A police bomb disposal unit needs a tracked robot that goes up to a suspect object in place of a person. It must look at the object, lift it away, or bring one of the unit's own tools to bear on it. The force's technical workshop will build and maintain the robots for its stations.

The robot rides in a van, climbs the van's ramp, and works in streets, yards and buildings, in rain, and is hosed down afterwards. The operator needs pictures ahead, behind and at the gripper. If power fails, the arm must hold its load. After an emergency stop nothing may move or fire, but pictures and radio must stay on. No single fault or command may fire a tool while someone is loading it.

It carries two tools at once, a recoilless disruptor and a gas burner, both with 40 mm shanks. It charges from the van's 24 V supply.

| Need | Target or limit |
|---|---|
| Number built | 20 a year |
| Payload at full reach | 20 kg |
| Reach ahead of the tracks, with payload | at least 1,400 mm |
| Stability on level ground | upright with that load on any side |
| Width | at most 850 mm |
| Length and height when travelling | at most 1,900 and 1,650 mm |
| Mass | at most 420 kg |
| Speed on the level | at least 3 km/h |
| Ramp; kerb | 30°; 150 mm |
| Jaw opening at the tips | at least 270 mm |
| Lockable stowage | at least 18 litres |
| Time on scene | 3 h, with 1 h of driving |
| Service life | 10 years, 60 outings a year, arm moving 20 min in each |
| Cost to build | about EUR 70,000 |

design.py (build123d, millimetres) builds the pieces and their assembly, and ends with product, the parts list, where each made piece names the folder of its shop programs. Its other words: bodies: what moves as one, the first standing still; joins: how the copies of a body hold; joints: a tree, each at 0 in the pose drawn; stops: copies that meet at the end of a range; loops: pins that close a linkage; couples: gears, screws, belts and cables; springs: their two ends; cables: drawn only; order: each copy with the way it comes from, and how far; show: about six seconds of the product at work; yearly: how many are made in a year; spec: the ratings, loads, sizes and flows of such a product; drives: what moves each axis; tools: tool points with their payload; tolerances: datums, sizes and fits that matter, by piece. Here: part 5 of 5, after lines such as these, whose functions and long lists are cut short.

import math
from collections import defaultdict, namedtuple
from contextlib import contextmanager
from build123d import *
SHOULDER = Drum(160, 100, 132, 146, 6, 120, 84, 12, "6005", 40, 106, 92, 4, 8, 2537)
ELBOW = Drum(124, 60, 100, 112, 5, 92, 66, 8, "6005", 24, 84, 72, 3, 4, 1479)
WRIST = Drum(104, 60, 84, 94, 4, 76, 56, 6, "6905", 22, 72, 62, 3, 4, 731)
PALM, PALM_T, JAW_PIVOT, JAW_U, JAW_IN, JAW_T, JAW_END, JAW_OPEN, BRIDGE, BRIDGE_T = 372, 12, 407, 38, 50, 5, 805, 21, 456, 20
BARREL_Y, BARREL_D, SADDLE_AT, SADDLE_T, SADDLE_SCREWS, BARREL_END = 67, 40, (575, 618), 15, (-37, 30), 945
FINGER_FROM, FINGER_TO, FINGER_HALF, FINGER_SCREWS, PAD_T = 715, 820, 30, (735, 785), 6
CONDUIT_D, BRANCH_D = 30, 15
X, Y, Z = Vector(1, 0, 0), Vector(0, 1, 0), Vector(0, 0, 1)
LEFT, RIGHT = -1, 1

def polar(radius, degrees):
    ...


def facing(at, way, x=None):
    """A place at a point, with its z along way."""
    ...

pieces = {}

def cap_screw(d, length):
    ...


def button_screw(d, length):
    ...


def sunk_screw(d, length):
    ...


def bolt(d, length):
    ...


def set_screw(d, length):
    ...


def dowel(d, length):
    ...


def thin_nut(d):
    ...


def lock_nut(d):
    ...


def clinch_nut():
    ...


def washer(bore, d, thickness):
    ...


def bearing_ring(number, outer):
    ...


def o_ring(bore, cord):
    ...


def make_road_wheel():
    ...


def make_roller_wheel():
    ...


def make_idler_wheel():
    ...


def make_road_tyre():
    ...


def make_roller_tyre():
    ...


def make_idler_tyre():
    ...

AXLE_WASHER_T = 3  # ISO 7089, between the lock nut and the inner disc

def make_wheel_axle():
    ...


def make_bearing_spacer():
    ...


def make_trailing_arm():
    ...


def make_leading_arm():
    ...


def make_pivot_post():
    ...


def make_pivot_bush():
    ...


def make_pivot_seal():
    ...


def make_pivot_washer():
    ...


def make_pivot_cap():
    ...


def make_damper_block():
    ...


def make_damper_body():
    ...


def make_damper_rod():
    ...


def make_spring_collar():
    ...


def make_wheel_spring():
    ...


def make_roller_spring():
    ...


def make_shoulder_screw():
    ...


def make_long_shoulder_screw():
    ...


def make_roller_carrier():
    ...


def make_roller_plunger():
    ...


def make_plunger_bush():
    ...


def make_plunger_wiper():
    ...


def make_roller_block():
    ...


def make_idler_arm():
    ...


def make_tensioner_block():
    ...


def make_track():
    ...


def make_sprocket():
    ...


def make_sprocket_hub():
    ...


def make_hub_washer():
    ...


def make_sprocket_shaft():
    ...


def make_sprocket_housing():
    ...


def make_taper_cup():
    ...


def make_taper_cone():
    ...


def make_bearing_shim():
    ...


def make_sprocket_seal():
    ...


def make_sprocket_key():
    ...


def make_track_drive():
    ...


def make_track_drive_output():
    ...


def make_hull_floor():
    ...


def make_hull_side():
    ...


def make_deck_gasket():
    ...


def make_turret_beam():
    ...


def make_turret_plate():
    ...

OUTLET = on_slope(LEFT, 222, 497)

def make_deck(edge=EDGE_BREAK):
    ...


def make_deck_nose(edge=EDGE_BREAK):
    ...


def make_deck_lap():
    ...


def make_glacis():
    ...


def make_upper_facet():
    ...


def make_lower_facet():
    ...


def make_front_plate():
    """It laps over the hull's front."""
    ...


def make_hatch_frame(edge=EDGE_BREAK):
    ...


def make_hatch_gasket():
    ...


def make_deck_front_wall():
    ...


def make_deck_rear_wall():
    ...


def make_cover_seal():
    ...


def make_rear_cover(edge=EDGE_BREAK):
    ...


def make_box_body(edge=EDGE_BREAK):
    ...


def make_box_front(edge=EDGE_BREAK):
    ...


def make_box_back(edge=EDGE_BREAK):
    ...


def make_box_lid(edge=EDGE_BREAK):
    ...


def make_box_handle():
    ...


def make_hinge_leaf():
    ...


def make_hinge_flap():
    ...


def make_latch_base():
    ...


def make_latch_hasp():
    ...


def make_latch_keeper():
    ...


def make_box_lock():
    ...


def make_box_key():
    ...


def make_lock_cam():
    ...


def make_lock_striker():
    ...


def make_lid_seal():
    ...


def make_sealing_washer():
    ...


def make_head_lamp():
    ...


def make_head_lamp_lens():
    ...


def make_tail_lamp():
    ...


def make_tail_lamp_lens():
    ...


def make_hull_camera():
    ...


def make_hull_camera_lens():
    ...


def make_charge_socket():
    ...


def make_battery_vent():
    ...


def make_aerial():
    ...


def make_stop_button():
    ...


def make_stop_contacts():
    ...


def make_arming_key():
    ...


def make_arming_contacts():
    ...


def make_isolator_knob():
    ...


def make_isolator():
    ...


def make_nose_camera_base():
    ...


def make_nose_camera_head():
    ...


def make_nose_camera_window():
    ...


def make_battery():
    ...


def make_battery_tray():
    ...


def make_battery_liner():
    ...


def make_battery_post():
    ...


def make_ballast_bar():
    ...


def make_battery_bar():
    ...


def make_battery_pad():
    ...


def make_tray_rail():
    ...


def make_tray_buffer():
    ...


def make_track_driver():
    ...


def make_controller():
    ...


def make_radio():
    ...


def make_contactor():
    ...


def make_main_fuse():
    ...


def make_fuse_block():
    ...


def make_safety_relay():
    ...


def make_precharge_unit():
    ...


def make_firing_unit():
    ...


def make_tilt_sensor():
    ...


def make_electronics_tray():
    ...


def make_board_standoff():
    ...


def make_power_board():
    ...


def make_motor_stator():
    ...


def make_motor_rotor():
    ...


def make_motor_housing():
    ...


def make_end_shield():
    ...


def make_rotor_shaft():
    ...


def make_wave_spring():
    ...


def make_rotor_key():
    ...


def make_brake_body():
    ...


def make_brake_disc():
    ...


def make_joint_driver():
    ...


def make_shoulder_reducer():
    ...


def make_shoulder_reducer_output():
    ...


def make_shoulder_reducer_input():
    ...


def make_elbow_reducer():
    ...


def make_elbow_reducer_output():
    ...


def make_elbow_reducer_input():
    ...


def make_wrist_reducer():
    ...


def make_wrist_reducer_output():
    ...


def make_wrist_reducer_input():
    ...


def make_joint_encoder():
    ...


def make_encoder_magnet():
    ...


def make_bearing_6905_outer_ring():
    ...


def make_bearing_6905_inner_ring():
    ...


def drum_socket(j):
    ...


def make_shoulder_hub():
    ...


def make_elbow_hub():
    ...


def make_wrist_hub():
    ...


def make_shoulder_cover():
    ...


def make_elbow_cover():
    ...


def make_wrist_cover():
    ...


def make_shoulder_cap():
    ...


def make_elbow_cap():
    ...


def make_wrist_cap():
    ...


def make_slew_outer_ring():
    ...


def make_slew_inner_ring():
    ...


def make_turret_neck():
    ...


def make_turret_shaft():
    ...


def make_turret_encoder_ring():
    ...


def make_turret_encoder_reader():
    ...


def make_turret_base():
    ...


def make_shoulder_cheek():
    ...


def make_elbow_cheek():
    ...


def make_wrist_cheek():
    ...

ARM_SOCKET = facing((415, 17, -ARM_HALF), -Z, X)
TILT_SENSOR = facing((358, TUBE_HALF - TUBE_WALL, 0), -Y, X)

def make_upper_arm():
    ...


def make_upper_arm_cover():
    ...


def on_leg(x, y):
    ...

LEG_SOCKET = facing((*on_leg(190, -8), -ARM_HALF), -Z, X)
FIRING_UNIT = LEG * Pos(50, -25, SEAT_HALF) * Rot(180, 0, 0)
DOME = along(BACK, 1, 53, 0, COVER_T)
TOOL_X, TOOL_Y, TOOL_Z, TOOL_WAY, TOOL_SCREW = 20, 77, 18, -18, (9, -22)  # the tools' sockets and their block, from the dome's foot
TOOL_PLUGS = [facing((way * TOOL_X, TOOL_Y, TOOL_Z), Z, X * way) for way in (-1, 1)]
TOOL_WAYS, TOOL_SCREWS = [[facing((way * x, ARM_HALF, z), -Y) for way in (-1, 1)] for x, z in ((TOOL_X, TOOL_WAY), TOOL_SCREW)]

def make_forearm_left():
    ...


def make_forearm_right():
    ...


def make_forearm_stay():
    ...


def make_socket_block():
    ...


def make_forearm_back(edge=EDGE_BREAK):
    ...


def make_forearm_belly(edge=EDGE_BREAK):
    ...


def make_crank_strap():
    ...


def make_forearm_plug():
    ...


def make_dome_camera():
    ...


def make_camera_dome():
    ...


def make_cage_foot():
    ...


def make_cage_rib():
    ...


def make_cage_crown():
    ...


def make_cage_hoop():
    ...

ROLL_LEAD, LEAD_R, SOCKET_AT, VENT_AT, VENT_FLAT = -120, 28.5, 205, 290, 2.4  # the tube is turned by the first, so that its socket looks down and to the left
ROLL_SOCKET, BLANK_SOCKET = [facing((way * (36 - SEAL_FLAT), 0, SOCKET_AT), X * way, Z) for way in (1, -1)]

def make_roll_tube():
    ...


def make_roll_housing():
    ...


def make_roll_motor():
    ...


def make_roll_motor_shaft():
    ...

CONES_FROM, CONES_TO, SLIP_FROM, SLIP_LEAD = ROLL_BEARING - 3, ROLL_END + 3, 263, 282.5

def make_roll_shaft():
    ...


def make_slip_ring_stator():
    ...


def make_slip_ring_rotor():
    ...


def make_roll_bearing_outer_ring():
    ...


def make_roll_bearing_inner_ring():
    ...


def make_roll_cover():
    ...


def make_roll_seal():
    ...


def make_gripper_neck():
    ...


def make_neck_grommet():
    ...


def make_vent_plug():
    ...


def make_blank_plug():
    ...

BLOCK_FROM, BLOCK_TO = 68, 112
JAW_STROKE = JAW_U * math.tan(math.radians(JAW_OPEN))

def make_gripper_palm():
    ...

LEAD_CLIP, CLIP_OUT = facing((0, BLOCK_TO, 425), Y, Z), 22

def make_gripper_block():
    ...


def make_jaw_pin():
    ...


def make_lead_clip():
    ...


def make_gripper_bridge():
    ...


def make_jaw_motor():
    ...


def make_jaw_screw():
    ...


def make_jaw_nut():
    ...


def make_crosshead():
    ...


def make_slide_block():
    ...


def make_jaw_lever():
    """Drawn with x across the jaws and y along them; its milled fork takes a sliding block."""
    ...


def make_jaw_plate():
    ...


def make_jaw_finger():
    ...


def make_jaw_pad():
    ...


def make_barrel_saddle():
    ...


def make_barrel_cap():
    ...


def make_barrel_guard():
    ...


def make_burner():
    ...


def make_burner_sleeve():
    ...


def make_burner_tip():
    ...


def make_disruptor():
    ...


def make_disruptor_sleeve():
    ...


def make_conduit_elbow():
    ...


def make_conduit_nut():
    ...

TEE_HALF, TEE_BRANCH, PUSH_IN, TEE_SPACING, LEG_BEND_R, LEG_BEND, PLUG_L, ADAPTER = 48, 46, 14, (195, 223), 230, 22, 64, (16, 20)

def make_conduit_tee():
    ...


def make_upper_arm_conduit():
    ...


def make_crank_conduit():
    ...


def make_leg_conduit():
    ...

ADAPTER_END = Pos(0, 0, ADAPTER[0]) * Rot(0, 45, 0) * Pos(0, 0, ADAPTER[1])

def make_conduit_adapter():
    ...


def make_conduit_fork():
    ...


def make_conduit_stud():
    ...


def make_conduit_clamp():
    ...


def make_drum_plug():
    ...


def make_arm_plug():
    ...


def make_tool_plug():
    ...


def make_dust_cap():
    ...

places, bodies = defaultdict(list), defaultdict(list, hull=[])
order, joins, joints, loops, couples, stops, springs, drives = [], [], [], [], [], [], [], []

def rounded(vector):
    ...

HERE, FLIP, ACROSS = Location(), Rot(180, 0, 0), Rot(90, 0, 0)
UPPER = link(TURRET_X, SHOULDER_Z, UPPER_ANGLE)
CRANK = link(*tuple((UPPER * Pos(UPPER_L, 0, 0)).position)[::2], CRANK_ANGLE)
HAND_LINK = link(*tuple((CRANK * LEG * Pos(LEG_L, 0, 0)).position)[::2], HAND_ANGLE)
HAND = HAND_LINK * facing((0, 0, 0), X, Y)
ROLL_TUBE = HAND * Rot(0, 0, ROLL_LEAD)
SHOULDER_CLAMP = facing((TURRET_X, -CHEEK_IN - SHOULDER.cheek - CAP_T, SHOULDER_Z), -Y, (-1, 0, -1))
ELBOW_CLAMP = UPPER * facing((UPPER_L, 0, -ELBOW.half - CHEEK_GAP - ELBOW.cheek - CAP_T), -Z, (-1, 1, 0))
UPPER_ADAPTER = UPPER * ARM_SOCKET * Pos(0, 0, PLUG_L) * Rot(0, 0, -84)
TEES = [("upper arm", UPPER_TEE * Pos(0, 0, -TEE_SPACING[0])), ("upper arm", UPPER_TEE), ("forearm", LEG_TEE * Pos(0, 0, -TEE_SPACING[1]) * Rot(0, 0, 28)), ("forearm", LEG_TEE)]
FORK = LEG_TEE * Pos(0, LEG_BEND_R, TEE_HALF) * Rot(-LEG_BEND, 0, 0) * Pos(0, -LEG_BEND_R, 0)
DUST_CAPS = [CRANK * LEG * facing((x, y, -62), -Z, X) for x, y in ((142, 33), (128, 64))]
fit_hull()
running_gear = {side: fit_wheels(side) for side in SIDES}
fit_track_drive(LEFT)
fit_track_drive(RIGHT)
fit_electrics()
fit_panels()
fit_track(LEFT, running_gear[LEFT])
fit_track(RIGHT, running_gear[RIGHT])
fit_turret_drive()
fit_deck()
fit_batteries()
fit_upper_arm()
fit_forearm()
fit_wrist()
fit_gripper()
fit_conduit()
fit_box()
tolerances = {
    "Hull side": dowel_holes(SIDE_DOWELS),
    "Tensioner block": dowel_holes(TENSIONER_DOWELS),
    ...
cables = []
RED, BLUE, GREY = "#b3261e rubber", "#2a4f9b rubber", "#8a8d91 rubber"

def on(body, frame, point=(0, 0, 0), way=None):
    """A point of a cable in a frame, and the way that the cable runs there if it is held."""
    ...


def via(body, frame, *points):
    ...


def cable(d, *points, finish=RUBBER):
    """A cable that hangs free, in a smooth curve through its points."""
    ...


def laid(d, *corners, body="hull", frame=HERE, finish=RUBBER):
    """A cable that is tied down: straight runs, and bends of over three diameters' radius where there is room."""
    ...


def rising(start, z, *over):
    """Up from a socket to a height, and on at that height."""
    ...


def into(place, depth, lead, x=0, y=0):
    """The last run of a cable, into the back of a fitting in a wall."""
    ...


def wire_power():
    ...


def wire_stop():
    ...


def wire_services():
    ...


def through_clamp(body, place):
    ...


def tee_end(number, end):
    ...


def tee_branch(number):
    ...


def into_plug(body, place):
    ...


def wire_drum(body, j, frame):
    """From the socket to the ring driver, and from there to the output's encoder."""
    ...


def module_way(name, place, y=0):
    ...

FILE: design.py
def wire_arm():
    drums = (("upper arm", SHOULDER, UPPER), ("forearm", ELBOW, CRANK), ("wrist", WRIST, HAND_LINK))
    plugs = [into_plug(body, frame * drum_socket(j)) for body, j, frame in drums]
    loop = via("hull", HERE, (120, -189, 506), (40, -251, 439), (-46, -320, 416), (-93, -364, 459), (-98, -382, 541))  # 910 to the guide, in bends of R 90, and 30 clear of the track: the slack for turret and shoulder
    cable(CONDUIT_D, on("hull", OUTLET, (-20, 0, 34), -X), on("hull", OUTLET, (-50, 0, 34), -X), *loop, on("turret", HERE, (-14, -360, 648)), through_clamp("shoulder guide", SHOULDER_CLAMP), tee_end(0, -1))
    cable(CONDUIT_D, tee_end(1, 1), on("upper arm", HERE, (436, -145, 1330)), through_clamp("elbow guide", ELBOW_CLAMP), on("forearm", HERE, (335, -138, 1424)), tee_end(2, -1))
    cable(18, tee_end(0, -1), tee_end(1, 1))
    cable(18, tee_end(2, -1), tee_end(3, 1), on("forearm", FORK, (0, 0, PUSH_IN), Z))
    cable(BRANCH_D, *tee_branch(0), on("upper arm", UPPER, (205, 14, -88)), plugs[0])
    cable(BRANCH_D, *tee_branch(2), on("forearm", CRANK, (185, -4, -62)), plugs[1])
    slack = via("wrist", HERE, (-158, -165, 954), (-180, -143, 910), (-175, -93, 896), (-148, -57, 925))  # a loop long enough for the wrist's whole pitch
    cable(BRANCH_D, *[on("forearm", FORK, (0, -11, z), Z) for z in (30, 72)], *slack, plugs[2])
    cable(BRANCH_D, *[on("forearm", FORK, (0, 11, z), Z) for z in (30, 72)], *via("wrist", HERE, (-12, -120, 897), (-62, -108, 843)), into_plug("wrist", ROLL_TUBE * ROLL_SOCKET))
    for drum in drums:
        wire_drum(*drum)
    cable(10, on(*TEES[1], (8, 0, 0), X), on("upper arm", UPPER_ADAPTER * ADAPTER_END, (0, 0, -12), -Z), on("upper arm", UPPER_ADAPTER, (0, 0, 8), -Z), on("upper arm", UPPER * ARM_SOCKET, (0, 0, -8), -Z))
    sensor = module_way("Tilt sensor", TILT_SENSOR)
    laid(4, *into(ARM_SOCKET, 8, 18)[::-1], (400, 0, 0), (sensor.X, 0, 0), sensor, body="upper arm", frame=UPPER, finish=BLUE)
    cable(10, on(*TEES[3], (8, 0, 0), X), on("forearm", CRANK * LEG_SOCKET, (0, 0, -8), -Z))
    inlet, firing = into(LEG_SOCKET, 8, 20)[::-1], module_way("Firing unit", FIRING_UNIT)
    laid(6, *inlet, (*on_leg(120, -15), -20), *into(DOME, 0, 45), body="forearm", frame=CRANK, finish=BLUE)
    laid(5, *inlet, (*on_leg(140, -25), -12), (firing.X, firing.Y, -12), firing, body="forearm", frame=CRANK, finish=RED)
    for y, way, plug in zip((-12, -6), TOOL_WAYS, TOOL_PLUGS):
        laid(3, *rising(module_way("Firing unit", FIRING_UNIT, y), -10, tuple((DOME * way).position)[:2]), *into(DOME * plug, 8, TOOL_Z - TOOL_WAY - 8), body="forearm", frame=CRANK, finish=RED)
    wall, inlet = X * LEAD_R, (ROLL_SOCKET * Pos(0, 0, 8)).position
    laid(4, inlet, wall + Z * SOCKET_AT, wall + Z * SLIP_FROM, body="wrist", frame=ROLL_TUBE, finish=GREY)
    laid(4, inlet, wall + Z * SOCKET_AT, wall + Z * 178, (24, 0, 168), body="wrist", frame=ROLL_TUBE)
    laid(5, (-12, 0, SLIP_LEAD), (0, 0, SLIP_LEAD), (0, 0, PALM + PALM_T + 6), (26, 0, PALM + PALM_T + 6), (26, 0, JAW_PIVOT + 14), (37, 0, BRIDGE - 12), (37, 0, BRIDGE + 115), (21, 0, BRIDGE + 135), body="gripper", frame=HAND)


def coiled(top, bottom, turns=20):
    """A coiled lead. It is free between its plug and the gripper's clip and draws out to three times its length, which takes the wrist's pitch and half a turn of roll each way."""
    frame, rise = facing(top, bottom - top, Y), (bottom - top).length / turns / 4
    return [on("forearm", frame, polar(15, 90 * k) + Z * rise * k, polar(7.5 * math.pi, 90 * k + 90) + Z * rise) for k in range(4 * turns + 1)]


def wire_tools():
    upper, lower = [on("forearm", CRANK * DOME * plug, (28, 0, 42), X) for plug in TOOL_PLUGS]
    to_tool = lambda side, end: [*[on("gripper", HAND, (0, side * (BLOCK_TO + CLIP_OUT), z), Z) for z in (PALM - 5, BRIDGE + BRIDGE_T)], on("lower jaw", HAND, (0, side * BARREL_Y, end), Z)]
    cable(5, lower, *coiled(Vector(2, -105, 1285), Vector(-175, -115, 955)), *to_tool(LEFT, 516))
    guard = via("forearm", HERE, (95, -35, 1455), (129, -22, 1452), (163, -18, 1464), (200, 0, 1484))  # a sleeve where the lead loops over the forearm
    cable(14, *guard)
    cable(5, upper, *guard, *via("forearm", HERE, (205, 45, 1490), (170, 64, 1492), (140, 74, 1460), (115, 85, 1370)), *coiled(Vector(82, 85, 1290), Vector(-60, 115, 935)), *to_tool(RIGHT, 530))
    for plug, cap in zip(TOOL_PLUGS, DUST_CAPS):
        cable(1.5, on("forearm", CRANK * DOME * plug, (0, math.copysign(10, plug.position.X), 7)), on("forearm", cap, (0, 0, 3.5)), finish="stainless steel")


wire_power()
wire_stop()
wire_services()
wire_arm()
wire_tools()


def copies(name, piece):
    return [place * piece for place in places[name]]


if __name__ == "__main__":
    assembly = Compound(children=[
        *copies("Hull floor", make_hull_floor()),  # Hull floor
        *copies("Battery tray", make_battery_tray()),  # Battery tray
        *copies("Hull side", make_hull_side()),  # Hull side
        *copies("Turret beam", make_turret_beam()),  # Turret beam

        *copies("Turret plate", make_turret_plate()),  # Turret plate
        *copies("Pivot post", make_pivot_post()),  # Pivot post
        *copies("Lock nut M20", lock_nut(20)),  # Lock nut M20
        *copies("Damper block", make_damper_block()),  # Damper block
        *copies("Screw M8x25", cap_screw(8, 25)),  # Screw M8x25
        *copies("Leading arm", make_leading_arm()),  # Leading arm
        *copies("Pivot bush", make_pivot_bush()),  # Pivot bush
        *copies("Pivot seal", make_pivot_seal()),  # Pivot seal
        *copies("Damper body", make_damper_body()),  # Damper body
        *copies("Damper rod", make_damper_rod()),  # Damper rod
        *copies("Wheel spring", make_wheel_spring()),  # Wheel spring
        *copies("Spring collar", make_spring_collar()),  # Spring collar
        *copies("Shoulder screw", make_shoulder_screw()),  # Shoulder screw
        *copies("Bearing 6004 outer ring", bearing_ring("6004", outer=True)),  # Bearing 6004 outer ring
        *copies("Bearing 6004 inner ring", bearing_ring("6004", outer=False)),  # Bearing 6004 inner ring
        *copies("Bearing spacer", make_bearing_spacer()),  # Bearing spacer
        *copies("Road wheel", make_road_wheel()),  # Road wheel
        *copies("Road tyre", make_road_tyre()),  # Road tyre
        *copies("Wheel axle", make_wheel_axle()),  # Wheel axle
        *copies("Sunk screw M4x25", sunk_screw(4, 25)),  # Sunk screw M4x25
        *copies("Washer M16", washer(17, 30, AXLE_WASHER_T)),  # Washer M16
        *copies("Lock nut M16", lock_nut(16)),  # Lock nut M16
        *copies("Pivot washer", make_pivot_washer()),  # Pivot washer
        *copies("Sunk screw M6x20", sunk_screw(6, 20)),  # Sunk screw M6x20
        *copies("Pivot cap", make_pivot_cap()),  # Pivot cap
        *copies("Sunk screw M3x12", sunk_screw(3, 12)),  # Sunk screw M3x12
        *copies("Long shoulder screw", make_long_shoulder_screw()),  # Long shoulder screw
        *copies("Trailing arm", make_trailing_arm()),  # Trailing arm
        *copies("Dowel 10x24", dowel(10, 24)),  # Dowel 10x24
        *copies("Tensioner block", make_tensioner_block()),  # Tensioner block
        *copies("Idler arm", make_idler_arm()),  # Idler arm
        *copies("Idler wheel", make_idler_wheel()),  # Idler wheel
        *copies("Idler tyre", make_idler_tyre()),  # Idler tyre
        *copies("Washer M10", washer(10.5, 20, 2)),  # Washer M10
        *copies("Screw M10x45", cap_screw(10, 45)),  # Screw M10x45
        *copies("Bolt M8x45", bolt(8, 45)),  # Bolt M8x45
        *copies("Thin nut M8", thin_nut(8)),  # Thin nut M8
        *copies("Roller block", make_roller_block()),  # Roller block
        *copies("Plunger bush", make_plunger_bush()),  # Plunger bush
        *copies("Plunger wiper", make_plunger_wiper()),  # Plunger wiper
        *copies("Roller spring", make_roller_spring()),  # Roller spring
        *copies("Roller carrier", make_roller_carrier()),  # Roller carrier
        *copies("Roller plunger", make_roller_plunger()),  # Roller plunger
        *copies("Roller wheel", make_roller_wheel()),  # Roller wheel
        *copies("Roller tyre", make_roller_tyre()),  # Roller tyre
        *copies("Dowel 6x30", dowel(6, 30)),  # Dowel 6x30
        *copies("Sprocket housing", make_sprocket_housing()),  # Sprocket housing
        *copies("Taper cup", make_taper_cup()),  # Taper cup
        *copies("Sprocket shaft", make_sprocket_shaft()),  # Sprocket shaft
        *copies("Taper cone", make_taper_cone()),  # Taper cone
        *copies("Sprocket seal", make_sprocket_seal()),  # Sprocket seal
        *copies("Sprocket key", make_sprocket_key()),  # Sprocket key
        *copies("Bearing shim", make_bearing_shim()),  # Bearing shim
        *copies("Track drive", make_track_drive()),  # Track drive
        *copies("Track drive output", make_track_drive_output()),  # Track drive output
        *copies("Screw M8x35", cap_screw(8, 35)),  # Screw M8x35
        *copies("Battery liner", make_battery_liner()),  # Battery liner
        *copies("Battery post", make_battery_post()),  # Battery post
        *copies("Ballast bar", make_ballast_bar()),  # Ballast bar
        *copies("Tray rail", make_tray_rail()),  # Tray rail
        *copies("Tray buffer", make_tray_buffer()),  # Tray buffer
        *copies("Electronics tray", make_electronics_tray()),  # Electronics tray
        *copies("Track driver", make_track_driver()),  # Track driver
        *copies("Screw M4x8", cap_screw(4, 8)),  # Screw M4x8
        *copies("Controller", make_controller()),  # Controller
        *copies("Radio", make_radio()),  # Radio
        *copies("Contactor", make_contactor()),  # Contactor
        *copies("Main fuse", make_main_fuse()),  # Main fuse
        *copies("Fuse block", make_fuse_block()),  # Fuse block
        *copies("Safety relay", make_safety_relay()),  # Safety relay
        *copies("Precharge unit", make_precharge_unit()),  # Precharge unit
        *copies("Board standoff", make_board_standoff()),  # Board standoff
        *copies("Power board", make_power_board()),  # Power board
        *copies("Screw M3x6", cap_screw(3, 6)),  # Screw M3x6
        *copies("Screw M6x10", cap_screw(6, 10)),  # Screw M6x10
        *copies("Head lamp", make_head_lamp()),  # Head lamp
        *copies("Head lamp lens", make_head_lamp_lens()),  # Head lamp lens
        *copies("Tail lamp", make_tail_lamp()),  # Tail lamp
        *copies("Tail lamp lens", make_tail_lamp_lens()),  # Tail lamp lens
        *copies("Hull camera", make_hull_camera()),  # Hull camera
        *copies("Hull camera lens", make_hull_camera_lens()),  # Hull camera lens
        *copies("Charge socket", make_charge_socket()),  # Charge socket
        *copies("Battery vent", make_battery_vent()),  # Battery vent
        *copies("Arming key", make_arming_key()),  # Arming key
        *copies("Arming contacts", make_arming_contacts()),  # Arming contacts
        *copies("Stop button", make_stop_button()),  # Stop button
        *copies("Stop contacts", make_stop_contacts()),  # Stop contacts
        *copies("Isolator knob", make_isolator_knob()),  # Isolator knob
        *copies("Isolator", make_isolator()),  # Isolator
        *copies("Sprocket hub", make_sprocket_hub()),  # Sprocket hub
        *copies("Sprocket", make_sprocket()),  # Sprocket
        *copies("Screw M10x35", cap_screw(10, 35)),  # Screw M10x35
        *copies("Hub washer", make_hub_washer()),  # Hub washer
        *copies("Sunk screw M10x30", sunk_screw(10, 30)),  # Sunk screw M10x30
        *copies("Track", make_track()),  # Track
        *copies("Elbow reducer", make_elbow_reducer()),  # Elbow reducer
        *copies("Elbow reducer output", make_elbow_reducer_output()),  # Elbow reducer output
        *copies("Elbow reducer input", make_elbow_reducer_input()),  # Elbow reducer input
        *copies("Motor housing", make_motor_housing()),  # Motor housing
        *copies("Bearing 6800 outer ring", bearing_ring("6800", outer=True)),  # Bearing 6800 outer ring
        *copies("Bearing 6800 inner ring", bearing_ring("6800", outer=False)),  # Bearing 6800 inner ring
        *copies("Motor stator", make_motor_stator()),  # Motor stator
        *copies("Rotor shaft", make_rotor_shaft()),  # Rotor shaft
        *copies("Motor rotor", make_motor_rotor()),  # Motor rotor
        *copies("Rotor key", make_rotor_key()),  # Rotor key
        *copies("End shield", make_end_shield()),  # End shield
        *copies("Wave spring", make_wave_spring()),  # Wave spring
        *copies("Brake body", make_brake_body()),  # Brake body
        *copies("Brake disc", make_brake_disc()),  # Brake disc
        *copies("Screw M3x30", cap_screw(3, 30)),  # Screw M3x30
        *copies("Joint driver", make_joint_driver()),  # Joint driver
        *copies("Screw M3x20", cap_screw(3, 20)),  # Screw M3x20
        *copies("Screw M3x45", cap_screw(3, 45)),  # Screw M3x45
        *copies("Screw M5x25", cap_screw(5, 25)),  # Screw M5x25
        *copies("Dowel 10x30", dowel(10, 30)),  # Dowel 10x30
        *copies("Turret neck", make_turret_neck()),  # Turret neck
        *copies("Turret encoder reader", make_turret_encoder_reader()),  # Turret encoder reader
        *copies("Slew outer ring", make_slew_outer_ring()),  # Slew outer ring
        *copies("Slew inner ring", make_slew_inner_ring()),  # Slew inner ring
        *copies("Turret shaft", make_turret_shaft()),  # Turret shaft
        *copies("Turret encoder ring", make_turret_encoder_ring()),  # Turret encoder ring
        *copies("Screw M5x65", cap_screw(5, 65)),  # Screw M5x65
        *copies("Deck gasket", make_deck_gasket()),  # Deck gasket
        *copies("Deck", make_deck()),  # Deck
        *copies("Deck front wall", make_deck_front_wall()),  # Deck front wall
        *copies("Hatch frame", make_hatch_frame()),  # Hatch frame
        *copies("Deck rear wall", make_deck_rear_wall()),  # Deck rear wall
        *copies("Deck lap", make_deck_lap()),  # Deck lap
        *copies("Conduit elbow", make_conduit_elbow()),  # Conduit elbow
        *copies("Conduit nut", make_conduit_nut()),  # Conduit nut
        *copies("Cover seal", make_cover_seal()),  # Cover seal
        *copies("Deck nose", make_deck_nose()),  # Deck nose
        *copies("Upper facet", make_upper_facet()),  # Upper facet
        *copies("Lower facet", make_lower_facet()),  # Lower facet
        *copies("Glacis", make_glacis()),  # Glacis
        *copies("Front plate", make_front_plate()),  # Front plate
        *copies("Nose camera base", make_nose_camera_base()),  # Nose camera base
        *copies("Nose camera head", make_nose_camera_head()),  # Nose camera head
        *copies("Nose camera window", make_nose_camera_window()),  # Nose camera window
        *copies("Screw M5x12", cap_screw(5, 12)),  # Screw M5x12
        *copies("Sunk screw M4x16", sunk_screw(4, 16)),  # Sunk screw M4x16
        *copies("Button screw M5x12", button_screw(5, 12)),  # Button screw M5x12
        *copies("Button screw M4x10", button_screw(4, 10)),  # Button screw M4x10
        *copies("Button screw M5x16", button_screw(5, 16)),  # Button screw M5x16
        *copies("Rear cover", make_rear_cover()),  # Rear cover
        *copies("Aerial", make_aerial()),  # Aerial
        *copies("Thin nut M16", thin_nut(16)),  # Thin nut M16
        *copies("Battery", make_battery()),  # Battery
        *copies("Battery bar", make_battery_bar()),  # Battery bar
        *copies("Battery pad", make_battery_pad()),  # Battery pad
        *copies("Screw M6x25", cap_screw(6, 25)),  # Screw M6x25
        *copies("Turret base", make_turret_base()),  # Turret base
        *copies("Dowel 10x35", dowel(10, 35)),  # Dowel 10x35
        *copies("Shoulder cheek", make_shoulder_cheek()),  # Shoulder cheek
        *copies("Bolt M8x25", bolt(8, 25)),  # Bolt M8x25
        *copies("Screw M5x45", cap_screw(5, 45)),  # Screw M5x45
        *copies("Shoulder hub", make_shoulder_hub()),  # Shoulder hub
        *copies("Shoulder reducer", make_shoulder_reducer()),  # Shoulder reducer
        *copies("Shoulder reducer output", make_shoulder_reducer_output()),  # Shoulder reducer output
        *copies("Shoulder reducer input", make_shoulder_reducer_input()),  # Shoulder reducer input
        *copies("Screw M6x65", cap_screw(6, 65)),  # Screw M6x65
        *copies("Shoulder cover", make_shoulder_cover()),  # Shoulder cover
        *copies("Shoulder O ring", o_ring(SHOULDER.body - 3.2, 2)),  # Shoulder O ring
        *copies("Joint encoder", make_joint_encoder()),  # Joint encoder
        *copies("Upper arm", make_upper_arm()),  # Upper arm
        *copies("Dowel 12x30", dowel(12, 30)),  # Dowel 12x30
        *copies("Button screw M8x25", button_screw(8, 25)),  # Button screw M8x25
        *copies("Tilt sensor", make_tilt_sensor()),  # Tilt sensor
        *copies("Upper arm cover", make_upper_arm_cover()),  # Upper arm cover
        *copies("Sunk screw M3x8", sunk_screw(3, 8)),  # Sunk screw M3x8
        *copies("Arm plug", make_arm_plug()),  # Arm plug
        *copies("Drum plug", make_drum_plug()),  # Drum plug
        *copies("Screw M12x45", cap_screw(12, 45)),  # Screw M12x45
        *copies("Bearing 6005 outer ring", bearing_ring("6005", outer=True)),  # Bearing 6005 outer ring
        *copies("Bearing 6005 inner ring", bearing_ring("6005", outer=False)),  # Bearing 6005 inner ring
        *copies("Shoulder cap", make_shoulder_cap()),  # Shoulder cap
        *copies("Encoder magnet", make_encoder_magnet()),  # Encoder magnet
        *copies("Sunk screw M4x20", sunk_screw(4, 20)),  # Sunk screw M4x20
        *copies("Elbow cheek", make_elbow_cheek()),  # Elbow cheek
        *copies("Sunk screw M8x30", sunk_screw(8, 30)),  # Sunk screw M8x30
        *copies("Elbow hub", make_elbow_hub()),  # Elbow hub
        *copies("Elbow cover", make_elbow_cover()),  # Elbow cover
        *copies("Elbow O ring", o_ring(ELBOW.body - 3.2, 2)),  # Elbow O ring
        *copies("Forearm right", make_forearm_right()),  # Forearm right
        *copies("Firing unit", make_firing_unit()),  # Firing unit
        *copies("Forearm stay", make_forearm_stay()),  # Forearm stay
        *copies("Forearm plug", make_forearm_plug()),  # Forearm plug
        *copies("Forearm left", make_forearm_left()),  # Forearm left
        *copies("Socket block", make_socket_block()),  # Socket block
        *copies("Screw M5x20", cap_screw(5, 20)),  # Screw M5x20
        *copies("Sunk screw M8x20", sunk_screw(8, 20)),  # Sunk screw M8x20
        *copies("Sunk screw M5x20", sunk_screw(5, 20)),  # Sunk screw M5x20
        *copies("Forearm back", make_forearm_back()),  # Forearm back
        *copies("Dome camera", make_dome_camera()),  # Dome camera
        *copies("Camera dome", make_camera_dome()),  # Camera dome
        *copies("Screw M4x12", cap_screw(4, 12)),  # Screw M4x12
        *copies("Cage foot", make_cage_foot()),  # Cage foot
        *copies("Cage rib", make_cage_rib()),  # Cage rib
        *copies("Cage hoop", make_cage_hoop()),  # Cage hoop
        *copies("Cage crown", make_cage_crown()),  # Cage crown
        *copies("Screw M3x8", cap_screw(3, 8)),  # Screw M3x8
        *copies("Tool plug", make_tool_plug()),  # Tool plug
        *copies("Forearm belly", make_forearm_belly()),  # Forearm belly
        *copies("Button screw M3x10", button_screw(3, 10)),  # Button screw M3x10
        *copies("Crank strap", make_crank_strap()),  # Crank strap
        *copies("Screw M8x30", cap_screw(8, 30)),  # Screw M8x30
        *copies("Elbow cap", make_elbow_cap()),  # Elbow cap
        *copies("Sunk screw M3x16", sunk_screw(3, 16)),  # Sunk screw M3x16
        *copies("Wrist cheek", make_wrist_cheek()),  # Wrist cheek
        *copies("Sunk screw M6x30", sunk_screw(6, 30)),  # Sunk screw M6x30
        *copies("Wrist hub", make_wrist_hub()),  # Wrist hub
        *copies("Wrist reducer", make_wrist_reducer()),  # Wrist reducer
        *copies("Wrist reducer output", make_wrist_reducer_output()),  # Wrist reducer output
        *copies("Wrist reducer input", make_wrist_reducer_input()),  # Wrist reducer input
        *copies("Screw M4x25", cap_screw(4, 25)),  # Screw M4x25
        *copies("Wrist cover", make_wrist_cover()),  # Wrist cover
        *copies("Wrist O ring", o_ring(WRIST.body - 3.2, 2)),  # Wrist O ring
        *copies("Roll tube", make_roll_tube()),  # Roll tube
        *copies("Roll housing", make_roll_housing()),  # Roll housing
        *copies("Roll motor", make_roll_motor()),  # Roll motor
        *copies("Roll motor shaft", make_roll_motor_shaft()),  # Roll motor shaft
        *copies("Roll shaft", make_roll_shaft()),  # Roll shaft
        *copies("Slip ring stator", make_slip_ring_stator()),  # Slip ring stator
        *copies("Slip ring rotor", make_slip_ring_rotor()),  # Slip ring rotor
        *copies("Roll bearing outer ring", make_roll_bearing_outer_ring()),  # Roll bearing outer ring
        *copies("Roll bearing inner ring", make_roll_bearing_inner_ring()),  # Roll bearing inner ring
        *copies("Roll cover", make_roll_cover()),  # Roll cover
        *copies("Sunk screw M3x20", sunk_screw(3, 20)),  # Sunk screw M3x20
        *copies("Roll seal", make_roll_seal()),  # Roll seal
        *copies("Vent plug", make_vent_plug()),  # Vent plug
        *copies("Screw M4x16", cap_screw(4, 16)),  # Screw M4x16
        *copies("Blank plug", make_blank_plug()),  # Blank plug
        *copies("Screw M6x30", cap_screw(6, 30)),  # Screw M6x30
        *copies("Bearing 6905 outer ring", make_bearing_6905_outer_ring()),  # Bearing 6905 outer ring
        *copies("Bearing 6905 inner ring", make_bearing_6905_inner_ring()),  # Bearing 6905 inner ring
        *copies("Wrist cap", make_wrist_cap()),  # Wrist cap
        *copies("Gripper neck", make_gripper_neck()),  # Gripper neck
        *copies("Neck grommet", make_neck_grommet()),  # Neck grommet
        *copies("Gripper palm", make_gripper_palm()),  # Gripper palm
        *copies("Dowel 6x20", dowel(6, 20)),  # Dowel 6x20
        *copies("Gripper block", make_gripper_block()),  # Gripper block
        *copies("Screw M5x70", cap_screw(5, 70)),  # Screw M5x70
        *copies("Gripper bridge", make_gripper_bridge()),  # Gripper bridge
        *copies("Jaw motor", make_jaw_motor()),  # Jaw motor
        *copies("Jaw screw", make_jaw_screw()),  # Jaw screw
        *copies("Jaw nut", make_jaw_nut()),  # Jaw nut
        *copies("Crosshead", make_crosshead()),  # Crosshead
        *copies("Slide block", make_slide_block()),  # Slide block
        *copies("Jaw plate", make_jaw_plate()),  # Jaw plate
        *copies("Jaw lever", make_jaw_lever()),  # Jaw lever
        *copies("Sunk screw M4x10", sunk_screw(4, 10)),  # Sunk screw M4x10
        *copies("Jaw finger", make_jaw_finger()),  # Jaw finger
        *copies("Jaw pad", make_jaw_pad()),  # Jaw pad
        *copies("Sunk screw M5x16", sunk_screw(5, 16)),  # Sunk screw M5x16
        *copies("Jaw pin", make_jaw_pin()),  # Jaw pin
        *copies("Barrel saddle", make_barrel_saddle()),  # Barrel saddle
        *copies("Burner", make_burner()),  # Burner
        *copies("Burner sleeve", make_burner_sleeve()),  # Burner sleeve
        *copies("Burner tip", make_burner_tip()),  # Burner tip
        *copies("Disruptor", make_disruptor()),  # Disruptor
        *copies("Disruptor sleeve", make_disruptor_sleeve()),  # Disruptor sleeve
        *copies("Barrel cap", make_barrel_cap()),  # Barrel cap
        *copies("Screw M5x40", cap_screw(5, 40)),  # Screw M5x40
        *copies("Barrel guard", make_barrel_guard()),  # Barrel guard
        *copies("Button screw M4x8", button_screw(4, 8)),  # Button screw M4x8
        *copies("Set screw M4x4", set_screw(4, 4)),  # Set screw M4x4
        *copies("Lead clip", make_lead_clip()),  # Lead clip
        *copies("Conduit stud", make_conduit_stud()),  # Conduit stud
        *copies("Conduit clamp", make_conduit_clamp()),  # Conduit clamp
        *copies("Conduit adapter", make_conduit_adapter()),  # Conduit adapter
        *copies("Conduit tee", make_conduit_tee()),  # Conduit tee
        *copies("Upper arm conduit", make_upper_arm_conduit()),  # Upper arm conduit
        *copies("Crank conduit", make_crank_conduit()),  # Crank conduit
        *copies("Leg conduit", make_leg_conduit()),  # Leg conduit
        *copies("Conduit fork", make_conduit_fork()),  # Conduit fork
        *copies("Dust cap", make_dust_cap()),  # Dust cap
        *copies("Hatch gasket", make_hatch_gasket()),  # Hatch gasket
        *copies("Box body", make_box_body()),  # Box body
        *copies("Clinch nut M4", clinch_nut()),  # Clinch nut M4
        *copies("Box front", make_box_front()),  # Box front
        *copies("Box back", make_box_back()),  # Box back
        *copies("Box lock", make_box_lock()),  # Box lock
        *copies("Box key", make_box_key()),  # Box key
        *copies("Thin nut M12", thin_nut(12)),  # Thin nut M12
        *copies("Lock cam", make_lock_cam()),  # Lock cam
        *copies("Screw M4x6", cap_screw(4, 6)),  # Screw M4x6
        *copies("Lid seal", make_lid_seal()),  # Lid seal
        *copies("Box handle", make_box_handle()),  # Box handle
        *copies("Button screw M4x6", button_screw(4, 6)),  # Button screw M4x6
        *copies("Sealing washer", make_sealing_washer()),  # Sealing washer
        *copies("Box lid", make_box_lid()),  # Box lid
        *copies("Lock striker", make_lock_striker()),  # Lock striker
        *copies("Hinge leaf", make_hinge_leaf()),  # Hinge leaf
        *copies("Hinge flap", make_hinge_flap()),  # Hinge flap
        *copies("Latch keeper", make_latch_keeper()),  # Latch keeper
        *copies("Latch base", make_latch_base()),  # Latch base
        *copies("Latch hasp", make_latch_hasp()),  # Latch hasp
    ])

product = {
    "name": "Tracked bomb disposal robot",
    "yearly": 20,
    "pieces": pieces,
    "bodies": dict(bodies),
    "joins": joins,
    "joints": joints,
    "stops": stops,
    "loops": loops,
    "couples": couples,
    "springs": springs,
    "drives": drives,
    "tools": [{"on": "Jaw pad-1", "at": rounded((HAND * Pos(0, 0, (FINGER_FROM + FINGER_TO) / 2)).position), "payload_kg": 20}],
    "cables": cables,
    "order": order,
    "tolerances": tolerances,
    "show": [
        {"move": {"left track": -200, "right track": -200, "elbow": 45, "shoulder": -10}, "seconds": 1.5},
        {"move": {"turret": 35, "shoulder": -45, "elbow": 95, "wrist": -45, "roll": 90, "jaws": round(JAW_STROKE, 2)}, "seconds": 2},
        {"move": {"jaws": 0}, "seconds": 0.8},
        {"move": {"turret": 0, "shoulder": 0, "elbow": 0, "wrist": 0, "roll": 0, "left track": 0, "right track": 0}, "seconds": 2},
    ],
    "spec": {"grams": 400000, "volts": 24, "hot": {"Burner tip-1": 300, "Burner-1": 50}},
}
